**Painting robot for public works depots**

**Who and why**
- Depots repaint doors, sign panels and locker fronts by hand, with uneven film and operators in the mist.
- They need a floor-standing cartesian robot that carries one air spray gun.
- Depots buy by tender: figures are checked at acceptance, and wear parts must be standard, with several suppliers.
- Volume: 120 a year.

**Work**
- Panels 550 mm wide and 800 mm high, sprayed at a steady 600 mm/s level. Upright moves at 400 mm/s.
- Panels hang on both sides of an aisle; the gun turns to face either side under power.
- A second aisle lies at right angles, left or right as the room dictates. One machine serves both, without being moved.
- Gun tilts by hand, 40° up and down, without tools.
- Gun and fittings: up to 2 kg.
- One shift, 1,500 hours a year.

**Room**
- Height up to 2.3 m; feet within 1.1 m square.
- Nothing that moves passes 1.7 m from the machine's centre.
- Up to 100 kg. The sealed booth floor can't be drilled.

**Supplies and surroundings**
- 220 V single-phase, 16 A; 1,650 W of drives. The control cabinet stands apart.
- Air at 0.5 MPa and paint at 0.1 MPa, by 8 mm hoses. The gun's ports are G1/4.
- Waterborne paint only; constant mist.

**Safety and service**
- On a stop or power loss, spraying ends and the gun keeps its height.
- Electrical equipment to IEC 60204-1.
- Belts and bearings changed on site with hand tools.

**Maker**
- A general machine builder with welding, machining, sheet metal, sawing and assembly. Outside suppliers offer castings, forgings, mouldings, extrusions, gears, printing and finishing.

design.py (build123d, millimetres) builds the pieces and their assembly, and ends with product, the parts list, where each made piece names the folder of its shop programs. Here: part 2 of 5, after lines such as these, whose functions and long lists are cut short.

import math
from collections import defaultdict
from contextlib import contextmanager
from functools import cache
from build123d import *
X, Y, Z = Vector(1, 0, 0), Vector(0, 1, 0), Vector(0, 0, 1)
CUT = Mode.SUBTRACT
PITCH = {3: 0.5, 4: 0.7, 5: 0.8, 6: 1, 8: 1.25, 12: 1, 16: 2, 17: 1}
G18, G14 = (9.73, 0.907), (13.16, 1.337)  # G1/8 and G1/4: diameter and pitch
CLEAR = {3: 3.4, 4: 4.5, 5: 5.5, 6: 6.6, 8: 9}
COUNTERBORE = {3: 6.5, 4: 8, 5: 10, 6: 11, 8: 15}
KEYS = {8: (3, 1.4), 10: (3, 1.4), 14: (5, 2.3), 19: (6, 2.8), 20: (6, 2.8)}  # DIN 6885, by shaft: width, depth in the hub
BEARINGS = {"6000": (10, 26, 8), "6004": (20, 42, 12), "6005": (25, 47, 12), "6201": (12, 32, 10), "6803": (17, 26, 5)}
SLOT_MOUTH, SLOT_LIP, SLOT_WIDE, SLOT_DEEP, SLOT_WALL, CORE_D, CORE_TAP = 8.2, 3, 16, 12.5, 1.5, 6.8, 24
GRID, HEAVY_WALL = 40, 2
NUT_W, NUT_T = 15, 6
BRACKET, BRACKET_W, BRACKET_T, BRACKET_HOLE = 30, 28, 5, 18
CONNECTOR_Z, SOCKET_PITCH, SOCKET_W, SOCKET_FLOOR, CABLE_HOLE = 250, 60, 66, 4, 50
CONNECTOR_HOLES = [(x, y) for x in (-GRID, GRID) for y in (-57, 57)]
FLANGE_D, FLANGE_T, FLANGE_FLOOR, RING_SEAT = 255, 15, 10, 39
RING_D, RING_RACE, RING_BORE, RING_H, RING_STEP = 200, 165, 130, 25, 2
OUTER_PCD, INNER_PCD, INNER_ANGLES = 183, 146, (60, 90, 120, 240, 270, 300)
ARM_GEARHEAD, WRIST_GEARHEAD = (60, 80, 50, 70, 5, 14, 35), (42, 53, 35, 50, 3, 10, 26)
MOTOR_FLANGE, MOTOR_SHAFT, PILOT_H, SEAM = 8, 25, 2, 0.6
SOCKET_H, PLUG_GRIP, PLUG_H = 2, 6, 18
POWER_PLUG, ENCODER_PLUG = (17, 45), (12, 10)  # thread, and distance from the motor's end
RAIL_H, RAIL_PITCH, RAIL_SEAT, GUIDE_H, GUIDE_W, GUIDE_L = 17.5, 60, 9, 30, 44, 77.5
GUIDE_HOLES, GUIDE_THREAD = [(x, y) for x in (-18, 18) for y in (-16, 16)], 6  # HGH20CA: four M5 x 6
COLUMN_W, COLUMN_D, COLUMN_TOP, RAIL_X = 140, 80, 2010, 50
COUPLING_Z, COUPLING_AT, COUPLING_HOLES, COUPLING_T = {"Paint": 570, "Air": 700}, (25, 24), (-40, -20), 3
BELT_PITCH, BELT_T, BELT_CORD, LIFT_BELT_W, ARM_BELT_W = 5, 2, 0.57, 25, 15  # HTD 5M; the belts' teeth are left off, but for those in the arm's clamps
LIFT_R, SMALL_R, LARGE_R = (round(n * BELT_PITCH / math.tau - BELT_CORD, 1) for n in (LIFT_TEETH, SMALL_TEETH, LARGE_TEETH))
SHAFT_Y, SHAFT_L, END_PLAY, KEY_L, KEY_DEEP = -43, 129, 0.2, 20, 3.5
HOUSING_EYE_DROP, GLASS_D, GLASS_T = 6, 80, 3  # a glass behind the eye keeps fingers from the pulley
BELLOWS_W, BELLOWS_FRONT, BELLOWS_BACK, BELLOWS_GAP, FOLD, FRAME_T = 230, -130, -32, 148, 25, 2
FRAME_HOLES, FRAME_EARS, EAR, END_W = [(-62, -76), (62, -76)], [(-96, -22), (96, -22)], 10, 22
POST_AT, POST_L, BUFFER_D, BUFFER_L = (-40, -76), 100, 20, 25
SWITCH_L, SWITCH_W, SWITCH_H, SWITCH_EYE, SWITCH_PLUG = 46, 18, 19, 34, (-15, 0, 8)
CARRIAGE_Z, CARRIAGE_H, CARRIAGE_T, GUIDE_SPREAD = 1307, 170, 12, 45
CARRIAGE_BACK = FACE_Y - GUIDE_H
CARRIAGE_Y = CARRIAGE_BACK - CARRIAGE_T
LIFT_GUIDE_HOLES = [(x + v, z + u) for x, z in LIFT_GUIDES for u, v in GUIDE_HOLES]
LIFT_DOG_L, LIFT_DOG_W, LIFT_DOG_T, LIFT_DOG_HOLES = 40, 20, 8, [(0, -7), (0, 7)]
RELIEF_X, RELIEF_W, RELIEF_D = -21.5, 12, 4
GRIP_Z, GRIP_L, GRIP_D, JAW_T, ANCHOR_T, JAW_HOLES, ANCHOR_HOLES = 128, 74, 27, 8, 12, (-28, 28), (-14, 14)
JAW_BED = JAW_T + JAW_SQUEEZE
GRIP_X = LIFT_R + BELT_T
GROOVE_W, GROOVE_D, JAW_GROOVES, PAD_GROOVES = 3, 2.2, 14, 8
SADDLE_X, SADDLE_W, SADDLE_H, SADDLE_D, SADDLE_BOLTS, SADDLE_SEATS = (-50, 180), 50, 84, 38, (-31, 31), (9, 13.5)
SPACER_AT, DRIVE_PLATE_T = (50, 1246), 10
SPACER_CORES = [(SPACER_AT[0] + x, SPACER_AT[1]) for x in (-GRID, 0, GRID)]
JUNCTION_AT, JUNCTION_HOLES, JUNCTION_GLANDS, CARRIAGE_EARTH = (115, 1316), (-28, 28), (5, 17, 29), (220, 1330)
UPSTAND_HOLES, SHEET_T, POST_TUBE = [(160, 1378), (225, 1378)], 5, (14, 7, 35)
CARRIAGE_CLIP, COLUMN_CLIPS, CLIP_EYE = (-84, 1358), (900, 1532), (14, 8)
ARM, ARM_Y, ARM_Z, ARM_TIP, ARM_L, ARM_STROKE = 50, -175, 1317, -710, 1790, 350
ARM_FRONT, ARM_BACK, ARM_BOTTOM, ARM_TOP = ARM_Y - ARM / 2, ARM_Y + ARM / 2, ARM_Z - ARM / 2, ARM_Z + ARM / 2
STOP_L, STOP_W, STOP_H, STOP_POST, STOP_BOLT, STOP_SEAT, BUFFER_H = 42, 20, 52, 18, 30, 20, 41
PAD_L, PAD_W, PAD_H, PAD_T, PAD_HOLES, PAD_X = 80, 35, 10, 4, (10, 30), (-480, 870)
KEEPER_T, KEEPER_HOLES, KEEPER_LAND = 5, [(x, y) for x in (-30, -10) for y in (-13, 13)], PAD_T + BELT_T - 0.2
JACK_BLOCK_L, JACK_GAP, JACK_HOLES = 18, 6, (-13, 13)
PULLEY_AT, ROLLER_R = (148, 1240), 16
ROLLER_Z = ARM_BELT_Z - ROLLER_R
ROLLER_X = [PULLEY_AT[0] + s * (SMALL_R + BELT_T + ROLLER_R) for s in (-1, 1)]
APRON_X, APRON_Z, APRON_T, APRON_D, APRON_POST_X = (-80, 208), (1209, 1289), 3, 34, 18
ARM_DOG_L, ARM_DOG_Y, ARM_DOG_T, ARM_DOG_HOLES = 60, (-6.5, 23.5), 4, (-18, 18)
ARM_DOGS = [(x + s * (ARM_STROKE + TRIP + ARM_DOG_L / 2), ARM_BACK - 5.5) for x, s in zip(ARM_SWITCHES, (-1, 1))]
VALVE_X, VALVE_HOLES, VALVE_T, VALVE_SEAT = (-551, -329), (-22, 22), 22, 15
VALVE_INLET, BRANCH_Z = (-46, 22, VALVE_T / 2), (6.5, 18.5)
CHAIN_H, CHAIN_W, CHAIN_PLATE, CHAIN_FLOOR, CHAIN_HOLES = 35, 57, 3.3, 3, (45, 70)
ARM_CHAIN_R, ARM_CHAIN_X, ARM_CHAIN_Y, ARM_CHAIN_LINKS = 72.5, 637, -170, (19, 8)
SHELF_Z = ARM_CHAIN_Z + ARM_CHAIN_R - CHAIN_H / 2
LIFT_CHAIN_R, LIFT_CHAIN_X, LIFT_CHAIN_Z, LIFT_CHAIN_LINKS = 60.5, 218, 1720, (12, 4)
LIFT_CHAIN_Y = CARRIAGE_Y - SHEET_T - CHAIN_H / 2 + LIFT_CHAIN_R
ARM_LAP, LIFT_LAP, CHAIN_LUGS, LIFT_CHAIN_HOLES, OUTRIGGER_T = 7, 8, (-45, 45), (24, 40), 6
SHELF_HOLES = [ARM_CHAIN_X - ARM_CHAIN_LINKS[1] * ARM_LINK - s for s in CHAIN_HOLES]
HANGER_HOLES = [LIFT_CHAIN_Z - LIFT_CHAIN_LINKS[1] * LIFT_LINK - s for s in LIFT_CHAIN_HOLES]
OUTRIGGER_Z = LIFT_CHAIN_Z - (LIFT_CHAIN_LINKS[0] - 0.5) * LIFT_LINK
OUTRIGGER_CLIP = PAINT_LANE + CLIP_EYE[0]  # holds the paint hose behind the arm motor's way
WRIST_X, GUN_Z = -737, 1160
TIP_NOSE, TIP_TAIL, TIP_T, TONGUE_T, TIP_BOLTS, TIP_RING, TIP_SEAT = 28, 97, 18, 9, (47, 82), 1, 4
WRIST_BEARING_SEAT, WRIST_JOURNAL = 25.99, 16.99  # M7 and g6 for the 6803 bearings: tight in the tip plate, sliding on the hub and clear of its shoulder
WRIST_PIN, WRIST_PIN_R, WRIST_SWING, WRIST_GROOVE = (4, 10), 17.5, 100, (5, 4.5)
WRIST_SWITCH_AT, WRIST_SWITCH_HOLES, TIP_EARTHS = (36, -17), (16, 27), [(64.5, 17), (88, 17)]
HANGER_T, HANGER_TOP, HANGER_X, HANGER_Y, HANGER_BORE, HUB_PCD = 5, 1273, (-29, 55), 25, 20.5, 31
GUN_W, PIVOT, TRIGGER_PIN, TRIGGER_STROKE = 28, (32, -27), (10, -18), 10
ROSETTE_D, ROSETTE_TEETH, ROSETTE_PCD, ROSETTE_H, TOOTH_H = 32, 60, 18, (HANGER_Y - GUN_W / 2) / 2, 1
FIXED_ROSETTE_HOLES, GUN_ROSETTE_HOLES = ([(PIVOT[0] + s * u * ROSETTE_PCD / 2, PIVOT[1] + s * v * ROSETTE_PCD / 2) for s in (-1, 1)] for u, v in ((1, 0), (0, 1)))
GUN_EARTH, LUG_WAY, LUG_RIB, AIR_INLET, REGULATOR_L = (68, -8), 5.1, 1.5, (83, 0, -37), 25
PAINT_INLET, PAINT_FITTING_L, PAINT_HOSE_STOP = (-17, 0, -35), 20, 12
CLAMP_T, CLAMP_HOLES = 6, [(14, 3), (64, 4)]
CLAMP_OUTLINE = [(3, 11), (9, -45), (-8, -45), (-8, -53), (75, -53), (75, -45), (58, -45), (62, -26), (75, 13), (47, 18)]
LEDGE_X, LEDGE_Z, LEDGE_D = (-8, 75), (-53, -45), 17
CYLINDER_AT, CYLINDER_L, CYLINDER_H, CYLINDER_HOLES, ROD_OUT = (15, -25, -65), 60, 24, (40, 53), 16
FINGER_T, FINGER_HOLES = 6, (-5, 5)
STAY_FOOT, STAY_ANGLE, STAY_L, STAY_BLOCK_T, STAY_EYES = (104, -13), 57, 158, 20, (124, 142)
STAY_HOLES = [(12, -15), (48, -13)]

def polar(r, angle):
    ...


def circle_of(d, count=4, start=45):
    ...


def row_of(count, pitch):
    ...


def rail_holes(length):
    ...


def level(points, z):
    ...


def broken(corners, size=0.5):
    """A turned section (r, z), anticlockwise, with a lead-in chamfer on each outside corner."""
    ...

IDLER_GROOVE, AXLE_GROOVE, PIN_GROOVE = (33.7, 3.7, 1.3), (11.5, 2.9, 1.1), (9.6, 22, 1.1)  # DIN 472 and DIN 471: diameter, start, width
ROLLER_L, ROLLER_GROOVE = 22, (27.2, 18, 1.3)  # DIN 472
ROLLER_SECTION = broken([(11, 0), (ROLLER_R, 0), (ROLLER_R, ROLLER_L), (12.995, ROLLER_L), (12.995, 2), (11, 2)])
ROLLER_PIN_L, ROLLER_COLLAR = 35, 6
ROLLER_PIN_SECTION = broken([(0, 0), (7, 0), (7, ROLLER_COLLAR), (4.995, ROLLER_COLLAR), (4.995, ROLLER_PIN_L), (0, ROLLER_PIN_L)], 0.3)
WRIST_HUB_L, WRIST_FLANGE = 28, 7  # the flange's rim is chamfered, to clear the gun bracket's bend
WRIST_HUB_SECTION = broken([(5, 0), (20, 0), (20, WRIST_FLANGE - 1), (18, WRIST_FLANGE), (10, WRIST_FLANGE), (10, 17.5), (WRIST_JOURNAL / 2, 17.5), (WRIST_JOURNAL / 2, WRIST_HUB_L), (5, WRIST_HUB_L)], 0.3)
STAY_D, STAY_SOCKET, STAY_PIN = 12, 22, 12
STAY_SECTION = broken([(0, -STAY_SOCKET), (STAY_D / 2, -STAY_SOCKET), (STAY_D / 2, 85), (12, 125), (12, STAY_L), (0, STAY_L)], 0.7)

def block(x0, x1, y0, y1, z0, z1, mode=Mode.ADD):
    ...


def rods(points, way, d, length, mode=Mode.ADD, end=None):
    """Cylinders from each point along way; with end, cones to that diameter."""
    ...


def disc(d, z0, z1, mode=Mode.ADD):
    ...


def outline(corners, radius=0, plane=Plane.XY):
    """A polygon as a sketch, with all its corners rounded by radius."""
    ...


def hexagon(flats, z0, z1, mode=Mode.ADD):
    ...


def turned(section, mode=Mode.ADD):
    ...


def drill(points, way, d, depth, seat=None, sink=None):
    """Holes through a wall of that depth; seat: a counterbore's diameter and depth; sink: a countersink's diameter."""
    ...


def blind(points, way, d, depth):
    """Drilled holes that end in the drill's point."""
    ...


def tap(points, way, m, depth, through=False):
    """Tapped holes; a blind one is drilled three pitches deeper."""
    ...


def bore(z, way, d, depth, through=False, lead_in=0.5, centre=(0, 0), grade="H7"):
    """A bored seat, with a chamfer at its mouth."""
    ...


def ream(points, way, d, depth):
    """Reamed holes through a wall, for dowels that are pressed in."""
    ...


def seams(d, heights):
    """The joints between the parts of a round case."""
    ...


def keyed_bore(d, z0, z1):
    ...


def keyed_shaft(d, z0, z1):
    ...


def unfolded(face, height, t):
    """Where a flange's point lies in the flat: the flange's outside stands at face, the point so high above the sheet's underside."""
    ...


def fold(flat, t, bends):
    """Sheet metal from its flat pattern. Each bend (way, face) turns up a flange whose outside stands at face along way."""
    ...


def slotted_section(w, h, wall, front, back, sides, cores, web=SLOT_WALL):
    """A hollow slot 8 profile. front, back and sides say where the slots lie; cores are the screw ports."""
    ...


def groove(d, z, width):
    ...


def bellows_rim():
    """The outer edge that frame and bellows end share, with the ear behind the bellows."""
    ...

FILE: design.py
@cache
def make_bellows_end():
    """Bonded to the bellows, and held by two screws that lie outside it."""
    side = BELLOWS_W / 2 - END_W
    half = [*bellows_rim(), (BELLOWS_GAP / 2, BELLOWS_BACK - END_W), (side, BELLOWS_BACK - END_W), (side, BELLOWS_FRONT + END_W)]
    with BuildPart() as part:
        extrude(outline(half + [(-x, y) for x, y in half[::-1]]), FRAME_T)
        rods(level(FRAME_EARS, 0), Z, CLEAR[4], FRAME_T, CUT)
    return part.part


def coupling_bracket_flat():
    """The upright lies flat on the column; the shelf for the coupling is folded out at the top."""
    t, (x, out) = COUPLING_T, COUPLING_AT
    blank = outline([(12, -50), (-12, -50), (-x - 15, -22), (-x - 15, unfolded(0, out + 15, t)), (12, unfolded(0, out + 15, t))], 3)
    with BuildSketch() as flat:
        add(blank)
        with Locations(*[(0, y) for y in COUPLING_HOLES]):
            Circle(CLEAR[5] / 2, mode=CUT)
        with Locations((-x, unfolded(0, out, t))):
            Circle(6.25, mode=CUT)
    return flat.sketch, t, [(Y, 0)]


@cache
def make_coupling_bracket():
    flat = coupling_bracket_flat()
    with BuildPart() as part:
        fold(*flat)
    return part.part


# Carriage

def carriage_plate_flat():
    half, top = CARRIAGE_H / 2, GRIP_Z + GRIP_L / 2 + 3
    plate = outline([(-100, -half), (112, -half), (112, -34), (235, -34), (235, half), (48, half), (48, top), (GRIP_X, top), (GRIP_X, half), (-100, half)], 3)
    with BuildSketch() as flat:
        add(plate)
        for y, height in ((-32, 34), (42, 54)):
            with Locations((0, y)):
                RectangleRounded(36, height, 8, mode=CUT)
    return flat.sketch


@cache
def make_carriage_plate():
    """The relief in its back lets the belt's return run pass; the other run is clamped to the plate and goes with it."""
    half, t, flat = CARRIAGE_H / 2, CARRIAGE_T, carriage_plate_flat()
    on_face = lambda points: [(x, z - CARRIAGE_Z, t) for x, z in points]
    with BuildPart() as part:
        extrude(flat, t, dir=Z)
        block(RELIEF_X - RELIEF_W / 2, RELIEF_X + RELIEF_W / 2, -half, half, 0, RELIEF_D, CUT)
        drill(level(LIFT_GUIDE_HOLES, t), -Z, CLEAR[5], t, seat=(COUNTERBORE[5], 5.5))
        drill(level([(GRIP_X + ANCHOR_T / 2, GRIP_Z + z) for z in ANCHOR_HOLES] + LIFT_DOG_HOLES, t), -Z, CLEAR[5], t)
        tap(on_face([(x, ARM_Z + z) for x in SADDLE_X for z in SADDLE_BOLTS]), -Z, 8, t, through=True)
        tap(on_face(SPACER_CORES + UPSTAND_HOLES), -Z, 6, t, through=True)
        tap(on_face([(JUNCTION_AT[0] + x, JUNCTION_AT[1]) for x in JUNCTION_HOLES] + [CARRIAGE_CLIP, CARRIAGE_EARTH]), -Z, 5, t, through=True)
        tap([(GRIP_X, GRIP_Z + z, t / 2) for z in JAW_HOLES], X, 5, 12)
        for s in (-1, 1):
            tap([(x, s * half, CARRIAGE_BACK - y) for x, y in FRAME_HOLES], Y * -s, 4, 10)
    return part.part


@cache
def make_lift_dog():
    """A steel target as wide as the switches' faces; it keeps a limit switch covered all the way to the buffer."""
    with BuildPart() as part:
        block(-LIFT_DOG_W / 2, LIFT_DOG_W / 2, -LIFT_DOG_L / 2, LIFT_DOG_L / 2, -LIFT_DOG_T, 0)
        tap(level(LIFT_DOG_HOLES, 0), -Z, 5, LIFT_DOG_T, through=True)
    return part.part


@cache
def make_belt_anchor():
    with BuildPart() as part:
        block(0, ANCHOR_T, -GRIP_L / 2, GRIP_L / 2, -GRIP_D, 0)
        tap([(ANCHOR_T / 2, y, 0) for y in ANCHOR_HOLES], -Z, 5, 15)
    return part.part


def belt_grooves(count, y0, y1, top):
    """Grooves for the teeth of an HTD 5M belt."""
    for x in row_of(count, BELT_PITCH):
        block(x - GROOVE_W / 2, x + GROOVE_W / 2, y0, y1, top - GROOVE_D, top + BELT_T, CUT)


@cache
def make_belt_jaw():
    with BuildPart() as part:
        block(-GRIP_L / 2, GRIP_L / 2, -GRIP_D, CARRIAGE_T, 0, JAW_BED)
        block(-GRIP_L / 2, GRIP_L / 2, 0, CARRIAGE_T, 0, JAW_T + BELT_T)
        belt_grooves(JAW_GROOVES, -GRIP_D, 0, JAW_BED)
        block(-GRIP_L / 2, GRIP_L / 2, -GROOVE_W, 0, JAW_BED - GROOVE_D, JAW_BED, CUT)
        drill([(x, CARRIAGE_T / 2, JAW_T + BELT_T) for x in JAW_HOLES], -Z, CLEAR[5], JAW_T + BELT_T)
    return part.part


@cache
def make_saddle():
    with BuildPart() as part:
        block(-SADDLE_W / 2, SADDLE_W / 2, -SADDLE_H / 2, SADDLE_H / 2, 0, SADDLE_D)
        drill([(0, y, SADDLE_D) for y in SADDLE_BOLTS], -Z, CLEAR[8], SADDLE_D, seat=(COUNTERBORE[8], SADDLE_SEATS[0]))
        drill(level(GUIDE_HOLES, 0), Z, CLEAR[5], SADDLE_D, seat=(COUNTERBORE[5], SADDLE_SEATS[1]))  # size 20 guide block, 32 x 36
    return part.part


def spacer_section():
    slots = row_of(len(SPACER_CORES), GRID)
    return slotted_section(GRID, GRID * len(slots), 1.6, [0], [0], slots, [(0, y) for y in slots])


@cache
def make_drive_spacer():
    with BuildPart() as part:
        extrude(spacer_section(), CARRIAGE_Y - ARM_BACK)
    return part.part


@cache
def make_drive_plate():
    _, _, pilot, pcd, m, *_ = ARM_GEARHEAD
    t = DRIVE_PLATE_T
    own = lambda points: [(x - PULLEY_AT[0], z - PULLEY_AT[1]) for x, z in points]
    with BuildPart() as part:
        extrude(outline(own([(-12, 1226), (10, 1208), (200, 1208), (200, 1282), (-12, 1282)]), 2), t)
        bore(0, Z, pilot, t, through=True)  # 60 frame gearhead
        drill(level(circle_of(pcd), 0), Z, CLEAR[m], t)
        drill(level(own(SPACER_CORES), 0), Z, CLEAR[6], t)
        drill(level(own([(x, ROLLER_Z) for x in (*ROLLER_X, APRON_POST_X)]), 0), Z, CLEAR[6], t, sink=13.5)
    return part.part


@cache
def make_roller():
    """Its two bearings lie between a lip and a circlip."""
    d, z, width = ROLLER_GROOVE
    with BuildPart() as part:
        turned(ROLLER_SECTION)
        disc(d, z, z + width, CUT)
    return part.part


@cache
def make_roller_pin():
    """Screwed on from behind the drive plate; the thread in its free end holds only the apron."""
    with BuildPart() as part:
        turned(ROLLER_PIN_SECTION)
        groove(*PIN_GROOVE)
        tap([(0, 0, 0)], Z, 6, 12)
        tap([(0, 0, ROLLER_PIN_L)], -Z, 6, 11)
    return part.part


@cache
def make_post():
    outside, inside, length = POST_TUBE
    with BuildPart() as part:
        disc(outside, 0, length)
        disc(inside, 0, length, CUT)
    return part.part


def apron_flat():
    """Seen from inside, y downward from the rollers. Its two flanges guard the arm's pulley from below and from the tail."""
    t, (left, right), (bottom, top) = APRON_T, APRON_X, (ROLLER_Z - z for z in APRON_Z)
    x, y, u, v = right - 2 * t, bottom - 2 * t, unfolded(right, APRON_D, t), unfolded(bottom, APRON_D, t)
    blank = outline([(left, top), (x, top), (x, top + 2 * t), (u, top + 2 * t), (u, y), (x, y), (x, v), (left, v)])
    with BuildSketch() as flat:
        add(blank)
        with Locations((APRON_POST_X, 0), (ROLLER_X[1], 0)):
            Circle(CLEAR[6] / 2, mode=CUT)
    return flat.sketch, t, [(Y, bottom), (X, right)]


@cache
def make_apron():
    flat = apron_flat()
    with BuildPart() as part:
        fold(*flat)
    return part.part


def from_upstand(points):
    return [(x - UPSTAND_HOLES[0][0], z - UPSTAND_HOLES[0][1]) for x, z in points]


@cache
def make_chain_hanger():
    top = HANGER_HOLES[0] + 14
    with BuildPart() as part:
        extrude(outline(from_upstand([(148, 1366), (235, 1366), (235, top), (185, top), (148, 1460)]), 4), SHEET_T)
        rods(level(from_upstand(UPSTAND_HOLES), 0), Z, CLEAR[6], SHEET_T, CUT)
        tap(level(from_upstand([(LIFT_CHAIN_X, z) for z in HANGER_HOLES]), SHEET_T), -Z, 5, SHEET_T, through=True)
    return part.part


UPSTAND_Y = CARRIAGE_Y - SHEET_T - POST_TUBE[2]


def chain_upstand_flat():
    near, far = (unfolded(SHELF_Z, UPSTAND_Y - ARM_CHAIN_Y + s * 30, SHEET_T) for s in (-1, 1))
    foot = outline(from_upstand([(125, 1366), (238, 1366), (238, 1458), (125, 1458)]))
    shelf = outline(from_upstand([(238, 1458), (238, far), (110, far), (110, near), (191, near), (191, 1458)]))
    with BuildSketch() as flat:
        add(foot)
        with Locations(*from_upstand([(125, 1458)])):
            Circle(66, mode=CUT)
        add(shelf)
        with Locations(*from_upstand(UPSTAND_HOLES)):
            Circle(CLEAR[6] / 2, mode=CUT)
    return flat.sketch, SHEET_T, [(Y, SHELF_Z - UPSTAND_HOLES[0][1])]


@cache
def make_chain_upstand():
    flat = chain_upstand_flat()
    with BuildPart() as part:
        fold(*flat)
        tap(level(from_upstand([(x, SHELF_Z) for x in SHELF_HOLES]), UPSTAND_Y - ARM_CHAIN_Y), -Y, 5, SHEET_T, through=True)
    return part.part


@cache
def make_chain_outrigger():
    reach = LIFT_CHAIN_X + CHAIN_LUGS[1] + 10
    with BuildPart() as part:
        extrude(outline([(-64, -15), (reach, -15), (reach, 15), (-64, 15)], 4), OUTRIGGER_T)
        rods([(x, 0, 0) for x in (-RAIL_X, RAIL_X)], Z, CLEAR[8], OUTRIGGER_T, CUT)
        tap([(LIFT_CHAIN_X + x, 0, OUTRIGGER_T) for x in CHAIN_LUGS] + [(OUTRIGGER_CLIP, 0, OUTRIGGER_T)], -Z, 5, OUTRIGGER_T, through=True)
    return part.part


# Arm

def arm_section():
    return slotted_section(ARM, ARM, 2.5, [0], [0], [0], [])


@cache
def make_arm_beam():
    with BuildPart() as part:
        extrude(arm_section(), ARM_L)
        tap([(y - ARM_Y, -ARM / 2, x + s - ARM_TIP) for x, y in ARM_DOGS for s in ARM_DOG_HOLES], Y, 4, 2.5, through=True)
    return part.part


@cache
def make_arm_dog():
    with BuildPart() as part:
        block(-ARM_DOG_L / 2, ARM_DOG_L / 2, *ARM_DOG_Y, 0, ARM_DOG_T)
        fillet(part.edges().filter_by(Axis.Z), 2)
        rods([(x, 0, 0) for x in ARM_DOG_HOLES], Z, CLEAR[4], ARM_DOG_T, CUT)
    return part.part


@cache
def make_arm_stop():
    """Holds its buffer clear of the rail, so that the buffer's whole face meets the saddle."""
    with BuildPart() as part:
        extrude(outline([(0, 0), (STOP_L, 0), (STOP_L, STOP_SEAT), (STOP_POST, STOP_SEAT), (STOP_POST, STOP_H), (0, STOP_H)], 2), STOP_W)
        drill([(STOP_BOLT, 0, STOP_W / 2)], Y, CLEAR[8], STOP_SEAT)
        tap([(0, BUFFER_H, STOP_W / 2)], X, 6, STOP_POST, through=True)
    return part.part


def pad_grooves():
    """Their middles; the belt lies in them from the pad's inner end to its middle."""
    return [x - PAD_L / 4 for x in row_of(PAD_GROOVES, BELT_PITCH)]


@cache
def make_belt_pad():
    """The keeper's screws stand beside the belt, and the pad's own behind its end, so no cord is cut and the pad slides with the belt clamped."""
    with BuildPart() as part:
        block(-PAD_L / 2, PAD_L / 2, -PAD_W / 2, PAD_W / 2, 0, PAD_H)
        block(-PAD_L / 2, 0, -PAD_W / 2, PAD_W / 2, KEEPER_LAND, PAD_H, CUT)
        block(-PAD_L / 2, PAD_L / 2, -ARM_BELT_W / 2 - 0.5, ARM_BELT_W / 2 + 0.5, PAD_T, PAD_H, CUT)
        with BuildSketch(Plane.XY.offset(PAD_T - GROOVE_D)):
            with Locations(*[(x, 0) for x in pad_grooves()]):
                SlotCenterToCenter(ARM_BELT_W, GROOVE_W, rotation=90)
        extrude(amount=PAD_H, mode=CUT)
        drill([(x, 0, PAD_T) for x in PAD_HOLES], -Z, CLEAR[5], PAD_T)
        tap(level(KEEPER_HOLES, KEEPER_LAND), -Z, 4, KEEPER_LAND, through=True)
        tap([(PAD_L / 2, y, PAD_H / 2) for y in JACK_HOLES], -X, 4, 18)
    return part.part


@cache
def make_belt_keeper():
    with BuildPart() as part:
        block(-PAD_L / 2, -1, -PAD_W / 2, PAD_W / 2, 0, KEEPER_T)
        fillet(part.edges().filter_by(Axis.Z), 2)
        drill(level(KEEPER_HOLES, KEEPER_T), -Z, CLEAR[4], KEEPER_T)
    return part.part


@cache
def make_jack_block():
    """Its two screws draw the tail's pad along the slot, and tension the belt to 250 N."""
    with BuildPart() as part:
        block(0, JACK_BLOCK_L, -PAD_W / 2, PAD_W / 2, 0, PAD_H)
        drill([(JACK_BLOCK_L / 2, 0, PAD_H)], -Z, CLEAR[8], PAD_H)
        drill([(JACK_BLOCK_L, y, PAD_H / 2) for y in JACK_HOLES], -X, CLEAR[4], JACK_BLOCK_L)
    return part.part


# Wrist

@cache
def make_tip_plate():
    """The gearhead's pilot and the bearings' seat are bored in one set-up. The ends of the groove underneath stop the wrist."""
    _, _, pilot, pcd, m, *_ = WRIST_GEARHEAD
    track = CenterArc((0, 0), WRIST_PIN_R, 180 - WRIST_SWING, 2 * WRIST_SWING)
    with BuildPart() as part:
        block(-TIP_NOSE, TIP_TAIL, -ARM / 2, ARM / 2, -TIP_T, 0)
        block(TIP_NOSE, TIP_TAIL, -ARM / 2, ARM / 2, -TIP_T, -TONGUE_T, CUT)
        bore(0, -Z, pilot, PILOT_H + 0.5)  # 42 frame gearhead
        bore(-PILOT_H - 0.5, -Z, WRIST_BEARING_SEAT, TIP_T - PILOT_H - 0.5, through=True, grade="M7")
        rods([(0, 0, -TIP_T)], Z, WRIST_BEARING_SEAT + 1, 0.5, CUT, end=WRIST_BEARING_SEAT)
        with BuildSketch(Plane.XY.offset(-TIP_T)):
            SlotArc(track, WRIST_GROOVE[0])
        extrude(amount=WRIST_GROOVE[1], dir=Z, mode=CUT)
        drill(level(circle_of(pcd), -TIP_T), Z, CLEAR[m], TIP_T, seat=(COUNTERBORE[m], TIP_SEAT))
        drill([(x, 0, 0) for x in TIP_BOLTS], -Z, CLEAR[8], TONGUE_T)
        tap([(WRIST_SWITCH_AT[0] + x, WRIST_SWITCH_AT[1], 0) for x in WRIST_SWITCH_HOLES], -Z, 3, TONGUE_T, through=True)
        tap(level(TIP_EARTHS, 0), -Z, 5, TONGUE_T, through=True)
    return part.part


@cache
def make_wrist_hub():
    with BuildPart() as part:
        turned(WRIST_HUB_SECTION)
        keyed_bore(10, 0, WRIST_HUB_L)
        tap(level(circle_of(HUB_PCD), 0), Z, 4, WRIST_FLANGE, through=True)
    return part.part


def gun_bracket_flat():
    """The top lies flat, seen from below; the hanging plate is toward -y."""
    t, (x0, x1) = HANGER_T, HANGER_X
    face = HANGER_Y + t
    hanging = lambda points: [(x, -unfolded(face, HANGER_TOP - GUN_Z - z, t)) for x, z in points]
    blank = outline([(x1, 22), (x0, 22)] + hanging([(x0, 5), (8, -43), (x1, -43)]), 3)
    with BuildSketch() as flat:
        add(blank)
        with Locations(*hanging([PIVOT])):
            Circle(4.25, mode=CUT)
        with Locations(*hanging(STAY_HOLES)):
            Circle(CLEAR[4] / 2, mode=CUT)
    return flat.sketch, t, [(-Y, face)]


@cache
def make_gun_bracket():
    flat = gun_bracket_flat()
    with BuildPart() as part:
        fold(*flat)
        drill([(0, 0, 0)], Z, HANGER_BORE, HANGER_T)
        drill(level(circle_of(HUB_PCD), 0), Z, CLEAR[4], HANGER_T, sink=9)
        ream([(-WRIST_PIN_R, 0, 0)], Z, WRIST_PIN[0] - 0.02, HANGER_T)
        drill([(x, -HANGER_Y - HANGER_T, HANGER_TOP - GUN_Z - z) for x, z in FIXED_ROSETTE_HOLES], Y, CLEAR[3], HANGER_T)
    return part.part


def clamp_section():
    with BuildSketch() as section:
        Polygon(*CLAMP_OUTLINE, align=None)
        fillet([v for v in section.vertices() if v.Y > LEDGE_Z[1] or LEDGE_X[0] < v.X < LEDGE_X[1]], 3.5)
    return section.sketch


@cache
def make_gun_clamp():
    with BuildPart() as part:
        extrude(clamp_section(), CLAMP_T)
        block(*LEDGE_X, *LEDGE_Z, 0, LEDGE_D)
        drill([(*PIVOT, CLAMP_T)], -Z, 8.2, CLAMP_T)
        drill(level(CLAMP_HOLES, CLAMP_T), -Z, CLEAR[4], CLAMP_T)
        tap([(CYLINDER_AT[0] + x, LEDGE_Z[0], -CYLINDER_AT[1] - GUN_W / 2) for x in CYLINDER_HOLES], Y, 4, LEDGE_Z[1] - LEDGE_Z[0], through=True)
    return part.part


@cache
def make_stay_block():
    foot, way, across = Vector(*STAY_FOOT), Vector(*polar(1, STAY_ANGLE)), Vector(*polar(10, STAY_ANGLE + 90))
    upper, lower = foot + across, foot - across
    with BuildPart() as part:
        extrude(outline([(5, -25), (20, -39), (99, -39), (lower.X, lower.Y), (upper.X, upper.Y), (5, upper.Y)], 2), STAY_BLOCK_T)
        tap([(*PIVOT, STAY_BLOCK_T)], -Z, 8, STAY_BLOCK_T, through=True)
        tap(level(STAY_HOLES, STAY_BLOCK_T), -Z, 4, STAY_BLOCK_T, through=True)
        tap(level(FIXED_ROSETTE_HOLES, STAY_BLOCK_T), -Z, 3, 8)
        blind([foot + Z * STAY_BLOCK_T / 2], -way, STAY_D + 0.2, STAY_SOCKET + 1)
        drill([foot - way * STAY_PIN], Z, CLEAR[4], (STAY_BLOCK_T - STAY_D) / 2 + 1)
    return part.part


@cache
def make_hose_stay():
    with BuildPart() as part:
        turned(STAY_SECTION)
        tap([(STAY_D / 2, 0, -STAY_PIN)], -X, 4, STAY_D, through=True)
        drill([(12, 0, z) for z in STAY_EYES], -X, 9, 24)
    return part.part


@cache
def make_trigger_finger():
    """Cranked down, to press the trigger 56 below its pin."""
    with BuildPart() as part:
        extrude(outline([(-10, -7), (10, -7), (10, 3), (16, 9), (30, 9), (30, 15), (0, 15), (-10, 7)], 2), FINGER_T)
        drill([(x, 0, FINGER_T) for x in FINGER_HOLES], -Z, CLEAR[3], FINGER_T)
    return part.part


# Bought parts

@cache
def make_screw(name):
    kind, size = name.split()
    d, length = map(int, size[1:].split("x"))
    r, key = d / 2, {3: 2.5, 4: 3, 5: 4, 6: 5, 8: 6}[d]
    shank = [(0, -length), (r - 0.5, -length), (r, 0.5 - length)]
    if kind == "ISO4762":
        head, top = {3: 5.5, 4: 7, 5: 8.5, 6: 10, 8: 13}[d] / 2, d
        section = [(r, 0), (head, 0), (head, 0.9 * d), (head - 0.09 * d, d)]
    elif kind == "ISO7380":
        head, top, key = {4: 7.6, 5: 9.5, 6: 10.5, 8: 14}[d] / 2, 0.55 * d, 0.625 * d
        section = [(r, 0), (head, 0), (head, 0.15 * top), (0.9 * head, 0.4 * top), (0.4 * head, top)]
    elif kind == "ISO4017":
        with BuildPart() as part:
            turned(shank + [(r, 0), (0, 0)])
            hexagon({6: 10}[d], 0, {6: 4}[d])
        return part.part
    elif kind == "ISO10642":
        top, key, section = 0, 0.625 * d, [(r, -0.62 * d), (1.12 * d, 0)]
    else:
        top, key, section = 0, d / 2, [(r, 0)]
    with BuildPart() as part:
        turned(shank + section + [(0, top)])
        hexagon(key, top - 0.45 * d, top, CUT)
    return part.part


@cache
def make_ring(bore, outside, thick):
    with BuildPart() as part:
        disc(outside, 0, thick)
        disc(bore, 0, thick, CUT)
    return part.part


@cache
def make_circlip(bore, outside, thick):
    with BuildPart() as part:
        add(make_ring(bore, outside, thick))
        block(0, outside, -bore / 8, bore / 8, 0, thick, CUT)
    return part.part


def make_bearing(size, ring):
    bore, outside, width = BEARINGS[size]
    race = bore + 0.32 * (outside - bore)
    return make_ring(bore, race, width) if ring == "inner" else make_ring(race + 0.5, outside, width)


@cache
def make_nut(m, flats, height):
    r, bevel = flats / 2, 0.09 * flats
    with BuildPart() as part:
        hexagon(flats, 0, height)
        turned([(m / 2, 0), (r, 0), (r + bevel, 0.7 * bevel), (r + bevel, height - 0.7 * bevel), (r, height), (m / 2, height)], Mode.INTERSECT)
    return part.part


@cache
def make_clinch_nut():
    with BuildPart() as part:
        turned([(2, -0.9), (2.7, -0.9), (2.7, 0), (3.95, 0), (3.95, 2), (2, 2)])
    return part.part


@cache
def make_dowel(d, length):
    with BuildPart() as part:
        turned(broken([(0, 0), (d / 2, 0), (d / 2, length), (0, length)], 0.4))
    return part.part


@cache
def make_slot_nut(m):
    """Its sprung ball bears on the slot's floor, and keeps it where it is put."""
    with BuildPart() as part:
        block(-8, 8, -NUT_W / 2, NUT_W / 2, -NUT_T, 0)
        disc(m, -NUT_T, 0, CUT)
        rods([(6.1, 0, -NUT_T)], -Z, 3.6, SLOT_DEEP - SLOT_LIP - NUT_T, end=2)
    return part.part


@cache
def make_corner_bracket():
    a, t = BRACKET, BRACKET_T
    with BuildPart() as part:
        extrude(outline([(0, 0), (a, 0), (a, t), (t, a), (0, a)], plane=Plane.XZ), BRACKET_W / 2, both=True)
        block(t, a, 3 - BRACKET_W / 2, BRACKET_W / 2 - 3, t, a, CUT)
        rods([(BRACKET_HOLE, 0, 0)], Z, CLEAR[8], t, CUT)
        rods([(0, 0, BRACKET_HOLE)], X, CLEAR[8], t, CUT)
    return part.part


@cache
def make_bracket_cover():
    slope = (BRACKET - BRACKET_T) * math.sqrt(2)
    with BuildPart() as part:
        block(-slope / 2, slope / 2, -BRACKET_W / 2, BRACKET_W / 2, 0, 1.5)
        block(-14, 14, 2.98 - BRACKET_W / 2, BRACKET_W / 2 - 2.98, -2, 0)
    return part.part


@cache
def make_levelling_foot():
    with BuildPart() as part:
        turned([(0, 8), (50, 8), (50, 15), (46, 19), (22, 25), (18, 29), (8, 29), (8, 208), (6.5, 210), (0, 210)])
        hexagon(24, 29, 38)
    return part.part


@cache
def make_foot_pad():
    with BuildPart() as part:
        disc(98, 0, 8)
        fillet(part.edges().sort_by(Axis.Z)[0], 3)
    return part.part


@cache
def make_base_connector():
    """Two keyed sockets, each with a sleeve that lines its hole in the pedestal: 18 ways for motors and brake, 42 for signals."""
    half = SOCKET_W / 2
    with BuildPart() as part:
        with BuildSketch():
            RectangleRounded(100, 130, 5)
        extrude(amount=5)
        rods(level(CONNECTOR_HOLES, 0), Z, CLEAR[5], 5, CUT)
        for side, columns, rows, d in ((-1, 6, 3, 4), (1, 7, 6, 2)):
            y = side * SOCKET_PITCH / 2
            with BuildSketch():
                with Locations((0, y)):
                    RectangleRounded(SOCKET_W, 52, 6)
            extrude(amount=32)
            block(5 - half, half - 5, y - 20, y + 20, 18, 32, CUT)
            block(side * (half - 9), side * half, y + 16, y + 20, 18, 32)
            rods([(u, y + v, 8) for u in row_of(columns, 48 / columns) for v in row_of(rows, 33 / rows)], Z, d, 10, CUT)
            rods([(side * half, y, 12)], X * side, 10, 8)
            rods([(0, y, 0)], -Z, CABLE_HOLE - 0.5, 15)
            rods([(0, y, SOCKET_FLOOR)], -Z, CABLE_HOLE - 4, 20, CUT)
    return part.part


@cache
def make_coupling():
    """A bulkhead quick coupling, with a push-in end for 8 mm hose on top."""
    with BuildPart() as part:
        hexagon(17, -6, 0)
        turned([(3, -32), (8.5, -32), (9.5, -31), (9.5, -16), (8, -16), (8, -6), (6, -6), (6, 16), (4, 16), (4, 4), (3, 4)])
        disc(6, -6, 0, CUT)
    return part.part


@cache
def make_grommet(hole, rim):
    r, wall = hole / 2, HEAVY_WALL
    with BuildPart() as part:
        turned([(r - 1.5, -wall - 1.5), (r + 0.5, -wall - 1.5), (r + 0.5, -wall), (r, -wall), (r, 0), (r + rim, 0), (r + rim, 2), (r - 1.5, 2)])
    return part.part


@cache
def make_barrel_switch():
    with BuildPart() as part:
        disc(12, -FLANGE_T - 2, 45)
        hexagon(17, 0, 4)
        disc(9, 45, 62)
    return part.part


@cache
def make_limit_switch():
    with BuildPart() as part:
        block(-7, SWITCH_L - 7, -SWITCH_W / 2, SWITCH_W / 2, 0, SWITCH_H)
        fillet(part.edges().filter_by(Axis.Z), 2)
        rods([SWITCH_PLUG], X, 9, 8)
        disc(CLEAR[5], 0, SWITCH_H, CUT)
        disc(9.5, 10, SWITCH_H, CUT)
    return part.part


@cache
def make_flat_switch():
    """Its eye lies in the broad face, 6 from the end."""
    with BuildPart() as part:
        block(0, 32, -5, 5, 0, 8)
        rods([(x, 0, 0) for x in WRIST_SWITCH_HOLES], Z, CLEAR[3], 8, CUT)
        rods([(x, 0, 4.5) for x in WRIST_SWITCH_HOLES], Z, 6, 4, CUT)
    return part.part


@cache
def make_slewing_ring(ring):
    r, mid = RING_RACE / 2, (RING_H + RING_STEP) / 2
    race = lambda r: [(r, mid - 3), (r + 3, mid), (r, mid + 3)]
    with BuildPart() as part:
        if ring == "outer":
            turned([(r, 0), *race(r), (r, RING_H), (RING_D / 2 - 1, RING_H), (RING_D / 2, RING_H - 1), (RING_D / 2, 0.5), (RING_D / 2 - 0.5, 0)])
            rods(level(circle_of(OUTER_PCD, 8, 22.5), 0), Z, CLEAR[6], RING_H, CUT)
        else:
            top = RING_H + RING_STEP
            turned([(RING_BORE / 2, RING_STEP), (r - 0.1, RING_STEP), *race(r - 0.1), (r - 0.1, top), (RING_BORE / 2, top)])
            rods(level([polar(INNER_PCD / 2, a) for a in INNER_ANGLES], RING_STEP), Z, 6, RING_H, CUT)
    return part.part


@cache
def make_plug(m):
    """A round plug with its screw ring, and a gland that grips the lead."""
    r = m / 2
    with BuildPart() as part:
        turned([(0, PLUG_GRIP), (r, PLUG_GRIP), (r, 0), (r + 1.5, 0), (r + 1.5, 9), (r, 10), (r, 13), (4.5, 15), (4.5, PLUG_H), (0, PLUG_H)])
    return part.part


@cache
def make_earth_lug():
    with BuildPart() as part:
        add(make_ring(5.3, 10, 0.8))
        block(-2.5, 2.5, 4, 16, 0, 0.8)
        rods([(0, 8, 2.8)], Y, 5, 8)
    return part.part

@cache
def make_servo(size):
    """The stator with its end shields, encoder cap and two threaded sockets of different size."""
    frame, length, pilot, pcd, m, shaft = size
    with BuildPart() as part:
        with BuildSketch():
            RectangleRounded(frame, frame, 3)
        extrude(amount=length - 18)
        with BuildSketch(Plane.XY.offset(MOTOR_FLANGE)):
            with Locations(*circle_of(pcd + 4 * m)):
                RectangleRounded(4.8 * m, 4.8 * m, m)
        extrude(amount=length, mode=CUT)
        disc(frame - 3, length - 18, length)
        fillet(part.edges().sort_by(Axis.Z)[-1], 3)
        disc(pilot - 0.02, -PILOT_H, 0)
        for z in (MOTOR_FLANGE + 6, length - 30):
            with BuildSketch(Plane.XY.offset(z)):
                Rectangle(frame + 2, frame + 2)
                Rectangle(frame - 2 * SEAM, frame - 2 * SEAM, mode=CUT)
            extrude(amount=SEAM, mode=CUT)
        for thread, back in (POWER_PLUG, ENCODER_PLUG):
            rods([(frame / 2 - 5, 0, length - back)], X, thread + 2, 5 + SOCKET_H)
            rods([(frame / 2 + SOCKET_H, 0, length - back)], X, thread, PLUG_GRIP)
        rods(level(circle_of(pcd), 0), Z, CLEAR[m], MOTOR_FLANGE, CUT)
        disc(shaft + 0.1, -PILOT_H, length - 25, CUT)
        disc(frame / 2 + 1, 13.9, length - 39.9, CUT)
    return part.part


@cache
def make_rotor(size):
    frame, length, _, _, _, shaft = size
    with BuildPart() as part:
        keyed_shaft(shaft, -MOTOR_SHAFT, -3)
        disc(shaft, -3, length - 26)
        disc(frame / 2, 14, length - 40)
    return part.part


@cache
def make_gearhead(size, servo, tapped_flange=True):
    """The case: output flange, ring gear barrel, and motor adapter with the two plugs over its clamp screws."""
    frame, length, pilot, pcd, m, shaft, _ = size
    rear, _, motor_pilot, motor_pcd, motor_m, motor_shaft = servo
    with BuildPart() as part:
        with BuildSketch():
            RectangleRounded(frame, frame, 3)
        extrude(amount=MOTOR_FLANGE)
        disc(frame - 1, 0, length - 15)
        seams(frame - 1, (MOTOR_FLANGE + 5, length - 21))
        with BuildSketch(Plane.XY.offset(length - 15)):
            RectangleRounded(rear, rear, 3)
        extrude(amount=15)
        for s in (-1, 1):
            rods([(0, s * rear / 2, length - 8)], Y * -s, 8, 1, CUT)
        disc(pilot - 0.02, -PILOT_H, 0)
        rods(level(circle_of(pcd), 0), Z, m if tapped_flange else CLEAR[m], MOTOR_FLANGE, CUT)
        rods(level(circle_of(motor_pcd), length), -Z, motor_m, 11, CUT)
        disc(motor_pilot, length - PILOT_H - 0.5, length, CUT)
        disc(shaft + 3.1, -PILOT_H, 10, CUT)
        disc(0.6 * frame + 1, 9.9, length - 27.9, CUT)
        disc(motor_shaft + 8.1, length - 28, length, CUT)
    return part.part


@cache
def make_carrier(size):
    """The planet carrier with the keyed output shaft."""
    frame, length, _, _, _, shaft, out = size
    with BuildPart() as part:
        keyed_shaft(shaft, -out, -3)
        disc(shaft + 3, -3, 10)
        disc(0.6 * frame, 10, length - 28)
        disc(4, -out, 12 - out, CUT)
    return part.part


@cache
def make_sun(servo):
    """The sun wheel's sleeve, which takes the motor's shaft."""
    shaft = servo[5]
    with BuildPart() as part:
        disc(shaft + 8, -27.8, -PILOT_H - 0.2)
        keyed_bore(shaft, -MOTOR_SHAFT, 0)
    return part.part


def rail_section(play=0):
    half = [(10 + play, 0), (10 + play, 7), (7.5 + play, 9.5), (7.5 + play, 11), (10 + play, 13.5), (10 + play, RAIL_H - 1.5), (8.5 + play, RAIL_H + play)]
    return outline(half + [(-y, z) for y, z in half[::-1]], plane=Plane.YZ)


@cache
def make_rail(length):
    with BuildPart() as part:
        extrude(rail_section(), length / 2, both=True)
        rods([(x, 0, 0) for x in rail_holes(length)], Z, 5.8, RAIL_H, CUT)
        rods([(x, 0, RAIL_SEAT) for x in rail_holes(length)], Z, 9.5, RAIL_H, CUT)
    return part.part


@cache
def make_guide_block():
    with BuildPart() as part:
        block(-25, 25, -GUIDE_W / 2, GUIDE_W / 2, 4.6, GUIDE_H)
        block(-GUIDE_L / 2, GUIDE_L / 2, 0.5 - GUIDE_W / 2, GUIDE_W / 2 - 0.5, 5, GUIDE_H - 1)
        extrude(rail_section(0.05), GUIDE_L, both=True, mode=CUT)
        rods(level(GUIDE_HOLES, GUIDE_H), -Z, 5, GUIDE_THREAD, CUT)
        rods(level(GUIDE_HOLES, GUIDE_H), -Z, 5 - PITCH[5], GUIDE_THREAD + 2, CUT)
    return part.part


@cache
def make_pulley(teeth, r, belt, bore):
    """A flanged HTD 5M pulley about its middle, with keyway and set screw hole."""
    half = belt / 2 + 1.5
    with BuildPart() as part:
        with BuildSketch():
            Circle(r)
            with PolarLocations(r - 0.6, teeth):
                Circle(GROOVE_W / 2, mode=CUT)
        extrude(amount=half - 1, both=True)
        disc(2 * r + 6, -half, 1 - half)
        disc(2 * r + 6, half - 1, half)
        keyed_bore(bore, -half, half)
        rods([(0, 0, 0)], -X, 5, r + 1, CUT)
    return part.part


@cache
def make_sight_glass():
    with BuildPart() as part:
        disc(GLASS_D, 0, GLASS_T)
    return part.part


@cache
def make_key():
    with BuildPart() as part:
        with BuildSketch():
            SlotOverall(KEY_L - 0.1, KEYS[20][0] - 0.02)
        extrude(amount=6)
    return part.part


@cache
def make_belt(centres, first, second):
    """A belt round two pulleys of those radii."""
    lean = math.degrees(math.acos((first - second) / centres))

    def wrap(out):
        a, b = (Vector(*polar(r + out, lean)) for r in (first, second))
        with BuildSketch() as face:
            with BuildLine():
                ThreePointArc(a, (-first - out, 0), (a.X, -a.Y))
                Line((a.X, -a.Y), (centres + b.X, -b.Y))
                ThreePointArc((centres + b.X, -b.Y), (centres + second + out, 0), (centres + b.X, b.Y))
                Line((centres + b.X, b.Y), a)
            make_face()
        return face.sketch

    band = wrap(BELT_T) - wrap(0)
    with BuildPart() as part:
        extrude(band, LIFT_BELT_W / 2, both=True)
    return part.part


# The arm's one belt is drawn as its straight run, which goes with the arm, and its loop, which stays round the pulley

@cache
def make_arm_belt():
    """Eight teeth at each end lie in the pads' grooves."""
    with BuildPart() as part:
        block(*PAD_X, -ARM_BELT_W / 2, ARM_BELT_W / 2, 0, BELT_T)
        with Locations(*[(end + s * x, 0, BELT_T + 1) for end, s in zip(PAD_X, (-1, 1)) for x in pad_grooves()]):
            Box(GROOVE_W, ARM_BELT_W, 2)
    return part.part


@cache
def make_arm_belt_loop():
    rise, reach = ROLLER_Z - PULLEY_AT[1], ROLLER_X[1] - PULLEY_AT[0]
    with BuildPart() as part:
        with BuildSketch():
            with Locations((0, rise)):
                SlotCenterToCenter(2 * rise, 2 * (SMALL_R + BELT_T), rotation=90)
                SlotCenterToCenter(2 * rise, 2 * SMALL_R, rotation=90, mode=CUT)
                Rectangle(4 * reach, 4 * rise, align=(Align.CENTER, Align.MIN), mode=CUT)
        with BuildSketch():
            with Locations((-reach, rise), (reach, rise)):
                Circle(ROLLER_R + BELT_T)
                Circle(ROLLER_R, mode=CUT)
            with Locations((0, rise)):
                Rectangle(2 * reach, ROLLER_R - 0.2, align=(Align.CENTER, Align.MIN), mode=Mode.INTERSECT)
        extrude(amount=ARM_BELT_W / 2, both=True)
    return part.part


@cache
def make_bellows(length, open_folds, open_pitch):
    """36 folds round three sides of the guides; those that aren't pulled open lie stacked at the bottom."""
    pitches = [15] * 3 + [open_pitch] * open_folds
    stacked = 36 - len(pitches)
    pitches = [(length - sum(pitches)) / stacked] * stacked + pitches

    def section(z, inset, skin=1.5):
        ring = lambda i: [(BELLOWS_GAP / 2, BELLOWS_BACK - i), (BELLOWS_W / 2 - i, BELLOWS_BACK - i), (BELLOWS_W / 2 - i, BELLOWS_FRONT + i)]
        outer, inner = (half + [(-x, y) for x, y in half[::-1]] for half in (ring(inset), ring(inset + skin)))
        return outline(outer + inner[::-1], plane=Plane.XY.offset(z))

    sections, z = [section(0, 0)], 0
    for pitch in pitches:
        sections += [section(z + pitch / 2, min(20, math.sqrt(FOLD**2 - pitch**2 / 4))), section(z + pitch, 0)]
        z += pitch
    with BuildPart() as part:
        loft(sections, ruled=True)
    return part.part


@cache
def make_buffer_post():
    with BuildPart() as part:
        hexagon(10, 0, POST_L)
        disc(6, -10, 0)
        disc(6, POST_L - 13, POST_L, CUT)
    return part.part


@cache
def make_buffer():
    with BuildPart() as part:
        disc(BUFFER_D, 0, BUFFER_L)
        fillet(part.edges().sort_by(Axis.Z)[-1], 2)
        disc(6, -10, 0)
    return part.part


# Its bend lies about the origin, with both runs toward -x.

def chain_pins(r, lower, upper=None):
    link = 2 * r * math.sin(math.pi / 8)
    run = [(-k * link, -r) for k in range(lower, -1, -1)]
    return run if upper is None else run + [polar(r, a) for a in (-45, 0, 45)] + [(-k * link, r) for k in range(upper + 1)]


def chain_side(outer):
    """Half the room between the side plates."""
    return CHAIN_W / 2 + (CHAIN_PLATE + 0.4) * outer


def chain_links(pins, outer, first_bar=0, end=None):
    """Side plates with their seams and pivots, and crossbars from link first_bar on. end: pin, length, floor side and holes of an end bracket."""
    side = chain_side(outer)
    links = [Pos((a[0] + b[0]) / 2, (a[1] + b[1]) / 2) * Rot(0, 0, math.degrees(math.atan2(b[1] - a[1], b[0] - a[0]))) for a, b in zip(pins, pins[1:])]
    link = math.dist(*pins[:2])
    with BuildSketch() as plate:
        with Locations(*links):
            Rectangle(link, CHAIN_H)
        with Locations(*pins):
            Circle(CHAIN_H / 2 - 0.1)
    with BuildSketch() as marks:
        with Locations(*[place * Pos(link / 2 - 19, 0) for place in links]):
            Rectangle(1.5, CHAIN_H + 2)
        with Locations(*pins):
            Circle(5.5)
    for z, mark in ((side, side + CHAIN_PLATE - 1.5), (-side - CHAIN_PLATE, -side - CHAIN_PLATE)):
        extrude(Pos(0, 0, z) * plate.sketch, CHAIN_PLATE)
        if end:
            (x, y), length, *_ = end
            block(x - length, x, y - CHAIN_H / 2, y + CHAIN_H / 2, z, z + CHAIN_PLATE)
        extrude(Pos(0, 0, mark) * marks.sketch, 1.5, mode=CUT)
    if links[first_bar:]:
        with Locations(*[place * Pos(-2, y) for place in links[first_bar:] for y in row_of(2, CHAIN_H - 4)]):
            Box(16, 3, 2 * side)
    if end:
        (x, y), length, floor, holes = end
        block(x - length, x - 18, y + floor, y + floor + CHAIN_FLOOR, -side, side)
        rods([(x - s, y + floor, ARM_CHAIN_Y - ARM_Y if y < 0 else 0) for s in holes], Y, CLEAR[5], CHAIN_FLOOR, CUT)


ARM_RUN_PINS, ARM_BEND_PINS = chain_pins(ARM_CHAIN_R, ARM_CHAIN_LINKS[0]), chain_pins(ARM_CHAIN_R, ARM_LAP, ARM_CHAIN_LINKS[1])
LIFT_PINS = chain_pins(LIFT_CHAIN_R, *LIFT_CHAIN_LINKS)


@cache
def make_arm_chain_run():
    with BuildPart() as part:
        chain_links(ARM_RUN_PINS, False, end=(ARM_RUN_PINS[0], 110, -CHAIN_H / 2 - 0.5, CHAIN_HOLES))
    return part.part


@cache
def make_arm_chain_bend():
    with BuildPart() as part:
        chain_links(ARM_BEND_PINS, True, ARM_LAP + 1, (ARM_BEND_PINS[-1], 95, -CHAIN_H / 2, CHAIN_HOLES))
    return part.part


@cache
def make_lift_chain_bend():
    with BuildPart() as part:
        chain_links(LIFT_PINS, False, end=(LIFT_PINS[-1], 60, -CHAIN_H / 2, LIFT_CHAIN_HOLES))
    return part.part


@cache
def make_lift_chain_run():
    x, back = OUTRIGGER_Z - LIFT_CHAIN_Z, LIFT_CHAIN_Y - COLUMN_D / 2
    with BuildPart() as part:
        chain_links(LIFT_PINS[:LIFT_LAP + 1], True, LIFT_LAP)
        block(x - 15, x + 15, back, back + CHAIN_FLOOR, -53, 53)
        for s in (-1, 1):
            block(x - 15, x + 15, back, -LIFT_CHAIN_R, s * chain_side(True), s * (chain_side(True) + CHAIN_PLATE))
        rods([(x, back, z) for z in CHAIN_LUGS], Y, CLEAR[5], CHAIN_FLOOR, CUT)
    return part.part


@cache
def make_chain_pivot():
    with BuildPart() as part:
        disc(11, 0, 1.7)
    return part.part


@cache
def make_junction_box():
    with BuildPart() as part:
        with BuildSketch():
            RectangleRounded(70, 32, 4)
        extrude(amount=26)
        rods([(x, 0, 0) for x in JUNCTION_HOLES], Z, CLEAR[5], 26, CUT)
        rods([(x, 0, 10) for x in JUNCTION_HOLES], Z, 9.5, 16, CUT)
        rods([(x, -16, 18) for x in row_of(3, 14)], -Y, 9, 5)
        rods([(x, 16, 18) for x in JUNCTION_GLANDS], Y, 10, 5)
    return part.part


@cache
def make_clip(d, eye):
    x, z = eye
    with BuildPart() as part:
        block(-6, x, -6, 6, 0, 3)
        rods([(x, -6, z)], Y, d + 6, 12)
        rods([(x, -6, z)], Y, d, 12, CUT)
        disc(CLEAR[5], 0, 3, CUT)
    return part.part


@cache
def make_slot_strip(length):
    mouth = SLOT_MOUTH / 2
    half = [(5.5, 0.8), (5.5, 0), (mouth, 0), (mouth, -SLOT_LIP), (mouth + 0.4, -SLOT_LIP), (mouth - 0.3, -SLOT_LIP - 2), (mouth - 0.8, -SLOT_LIP - 2), (mouth - 0.8, 0)]
    with BuildPart() as part:
        extrude(outline(half + [(-y, z) for y, z in half[::-1]], plane=Plane.YZ), length)
    return part.part


@cache
def make_arm_cap():
    plug = ARM / 2 - SLOT_DEEP - SLOT_WALL + 0.02
    with BuildPart() as part:
        with BuildSketch():
            RectangleRounded(ARM, ARM, 2)
        extrude(amount=4)
        block(-plug, plug, -plug, plug, -12, 0)
    return part.part


@cache
def make_air_elbow(branches):
    """A push-in banjo fitting for 8 mm hose, with its branches toward +x."""
    with BuildPart() as part:
        disc(G18[0], -5.5, 0)
        disc(12, 0, 12 * branches + 1)
        rods([(0, 0, z) for z in BRANCH_Z[:branches]], X, 11, 16)
        rods([(0, 0, z) for z in BRANCH_Z[:branches]], X, 8, 16, CUT)
        disc(6, -5.5, BRANCH_Z[branches - 1], CUT)
    return part.part


@cache
def make_valve():
    """Inlet on top; outlet and exhaust silencer below."""
    with BuildPart() as part:
        block(-55, 55, -22, 22, 0, VALVE_T)
        chamfer(part.edges().filter_by(Axis.X), 1.5)
        rods([(x, 0, 0) for x in VALVE_HOLES], Z, CLEAR[5], VALVE_T, CUT)
        rods([(x, 0, VALVE_SEAT) for x in VALVE_HOLES], Z, 21, VALVE_T, CUT)
        rods([VALVE_INLET], -Y, G18[0], 7, CUT)
        for x, z in ((-40, 16), (40, 6)):
            block(x - 6, x + 6, -31, -20, z - 4.5, z + 4.5)
    return part.part


@cache
def make_valve_coil():
    with BuildPart() as part:
        block(-108, -55, -19, 19, 1, VALVE_T)
        fillet(part.edges().filter_by(Axis.X), 3)
    return part.part


@cache
def make_valve_plug():
    with BuildPart() as part:
        rods([(-80, 0, VALVE_T)], Z, 18, 10)
        fillet(part.edges().sort_by(Axis.Z)[-1], 3)
    return part.part


@cache
def make_wing_screw():
    with BuildPart() as part:
        turned([(0, -70), (3.4, -70), (4, -69.4), (4, 0), (8, 0), (6.5, 10), (0, 10)])
        extrude(outline([(-6, 1), (6, 1), (19, 12), (16, 21), (4, 10), (-4, 10), (-16, 21), (-19, 12)], 2, Plane.XZ), 1.8, both=True)
    return part.part


@cache
def make_rosette():
    """A ring of radial teeth, 6 degrees apart; two of them mesh face to face at twice ROSETTE_H."""
    step, root, tip = 360 / ROSETTE_TEETH, ROSETTE_H - 0.45 * TOOTH_H, ROSETTE_H + 0.35 * TOOTH_H
    flank = lambda r, z: r * math.radians(step) * (0.25 + (ROSETTE_H - z) / TOOTH_H / 2)
    ends = [outline([(-flank(r, root), root), (flank(r, root), root), (flank(r, tip), tip), (-flank(r, tip), tip)], plane=Plane.YZ.offset(r)) for r in (13, ROSETTE_D / 2 - 0.2)]
    tooth = loft(ends, ruled=True)
    with BuildPart() as part:
        disc(ROSETTE_D, 0, root)
        with PolarLocations(0, ROSETTE_TEETH, step / 4):
            add(tooth)
        disc(8.5, 0, root, CUT)
        rods(level(circle_of(ROSETTE_PCD, 2, 0), root), -Z, CLEAR[3], root, CUT)
        rods(level(circle_of(ROSETTE_PCD, 2, 0), root), -Z, 6.8, 3.4, CUT, end=0)
    return part.part


@cache
def make_regulator():
    """Screws on the gun's air inlet, with a push-in end for 6 mm hose; its knob stands behind the gun."""
    with BuildPart() as part:
        hexagon(17, 0, 10)
        turned(broken([(0, 10), (9, 10), (9, 20), (6, 20), (6, REGULATOR_L), (0, REGULATOR_L)]))
        rods([(0, 0, 15)], X, 7, 13)
        rods([(13, 0, 15)], X, 12, 8)
        disc(G14[0], 0, 10, CUT)
        disc(4, 0, REGULATOR_L, CUT)
    return part.part


@cache
def make_paint_fitting():
    """Screws on the gun's paint inlet, with a push-in end for 8 mm hose."""
    with BuildPart() as part:
        hexagon(17, 0, 10)
        disc(16, 10, PAINT_FITTING_L)
        disc(G14[0], 0, 10, CUT)
        disc(6, 0, PAINT_FITTING_L, CUT)
        disc(8, PAINT_HOSE_STOP, PAINT_FITTING_L, CUT)
    return part.part


@cache
def make_gun_body():
    side = [(-30, -20), (-4, -24), (22, -24), (24, -52), (80, -52), (80, -24), (87, 4), (82, 12), (26, 12), (24, 17), (52, 24), (55, 36), (-30, 15)]
    half = GUN_W / 2
    with BuildPart() as part:
        extrude(outline(side, 2, Plane.XZ), half, both=True)
        chamfer([e for face in part.faces().filter_by(Axis.Y) for e in face.edges()], 1.5)
        rods([(-28, 0, 0)], -X, 24, 38)
        rods([(-33, 0, 0)], -X, 29, 12)
        rods([(84, 0, 0)], X, 15, 14)
        rods([(-17, 0, -18)], -Z, G14[0], 26)  # paint inlet, G1/4
        rods([Vector(AIR_INLET) - X * 5], X, G14[0], 14)  # air inlet, G1/4
        block(0, 22.5, -7.2, 7.2, -30, -9, CUT)
        rods([(TRIGGER_PIN[0], -8, TRIGGER_PIN[1])], Y, 4, 16)
        rods([(-17, 0, -44)], Z, 8, 45, CUT)
        rods([(-11, 0, 0)], -X, 10, 55, CUT)
        rods([(PIVOT[0], -half, PIVOT[1])], Y, 8.2, GUN_W, CUT)
        rods([(x, -half, z) for x, z in CLAMP_HOLES], Y, 4, 9, CUT)
        rods([(x, half, z) for x, z in GUN_ROSETTE_HOLES], -Y, 3, 13, CUT)
        rods([(GUN_EARTH[0], half, GUN_EARTH[1])], -Y, 5, 9, CUT)
        for z in (GUN_EARTH[1] - LUG_WAY / 2 - LUG_RIB, GUN_EARTH[1] + LUG_WAY / 2):  # two ribs keep the earth lug from twisting
            block(GUN_EARTH[0] + 6, GUN_EARTH[0] + 12, half - 1, half + 3.5, z, z + LUG_RIB)
    return part.part


@cache
def make_air_cap():
    with BuildPart() as part:
        turned([(2.5, 0), (15, 0), (17.5, 2.5), (17.5, 16), (14, 20), (0.5, 20)])
        rods(level(circle_of(36, 18), 0), Z, 2.5, 20, CUT)
        rods([(0, -10, 19), (0, 10, 19)], Z, 8, 8, end=5)
    return part.part


@cache
def make_gun_grip():
    rows = [(-52, 30, 90, 28), (-64, 31, 92, 28), (-76, 35, 86, 27), (-88, 40, 78, 25), (-102, 42, 80, 26), (-118, 43, 85, 28), (-140, 44, 86, 28),
            (-162, 44, 86, 28), (-180, 43, 87, 27), (-192, 38, 88, 28), (-202, 35, 89, 29)]  # height, front, back, thickness
    with BuildPart() as part:
        for z, front, back, thick in rows:
            with BuildSketch(Plane.XY.offset(z)):
                with Locations(((front + back) / 2, 0)):
                    RectangleRounded(back - front, thick, 9)
        loft()
        for s in (-1, 1):
            rods([(62, s * 11.5, z) for z in (-118, -138, -178)], Y * s, 8, 5, CUT)
    return part.part


@cache
def make_gun_trigger():
    with BuildPart() as part:
        extrude(outline([(4, -13), (1, -52), (1, -76), (18, -122), (28, -120), (16, -62), (16, -13)], 2, Plane.XZ), 7, both=True)
        rods([(TRIGGER_PIN[0], -7, TRIGGER_PIN[1])], Y, 4.1, 14, CUT)
    return part.part


@cache
def make_trigger_cylinder():
    with BuildPart() as part:
        block(0, CYLINDER_L, -10, 10, -CYLINDER_H / 2, CYLINDER_H / 2)
        chamfer(part.edges().filter_by(Axis.X), 1)
        block(6, 56, -10, -9, -4, 4, CUT)
        block(0, 34, -8.05, 8.05, -CYLINDER_H / 2, -8.45, CUT)
        rods([(0, 0, 1)], X, 6.1, 14, CUT)
        rods([(14, 0, 1)], X, 16, 6 + TRIGGER_STROKE, CUT)
        rods([(x, 0, -CYLINDER_H / 2) for x in CYLINDER_HOLES], Z, CLEAR[4], CYLINDER_H, CUT)
    return part.part


@cache
def make_trigger_piston():
    """Piston, rod, end plate, and the table whose ball guide takes the finger's moment."""
    with BuildPart() as part:
        block(-ROD_OUT, 5.5 - ROD_OUT, -10, 10, -CYLINDER_H / 2, CYLINDER_H / 2 - 1)
        block(-ROD_OUT, 22, -8, 8, -CYLINDER_H / 2, -8.5)
        rods([(5 - ROD_OUT, 0, 1)], X, 6, 9 + ROD_OUT)
        rods([(14, 0, 1)], X, 15.9, 6)
        rods([(-ROD_OUT, y, 0) for y in FINGER_HOLES], X, 3, 5.5, CUT)
    return part.part
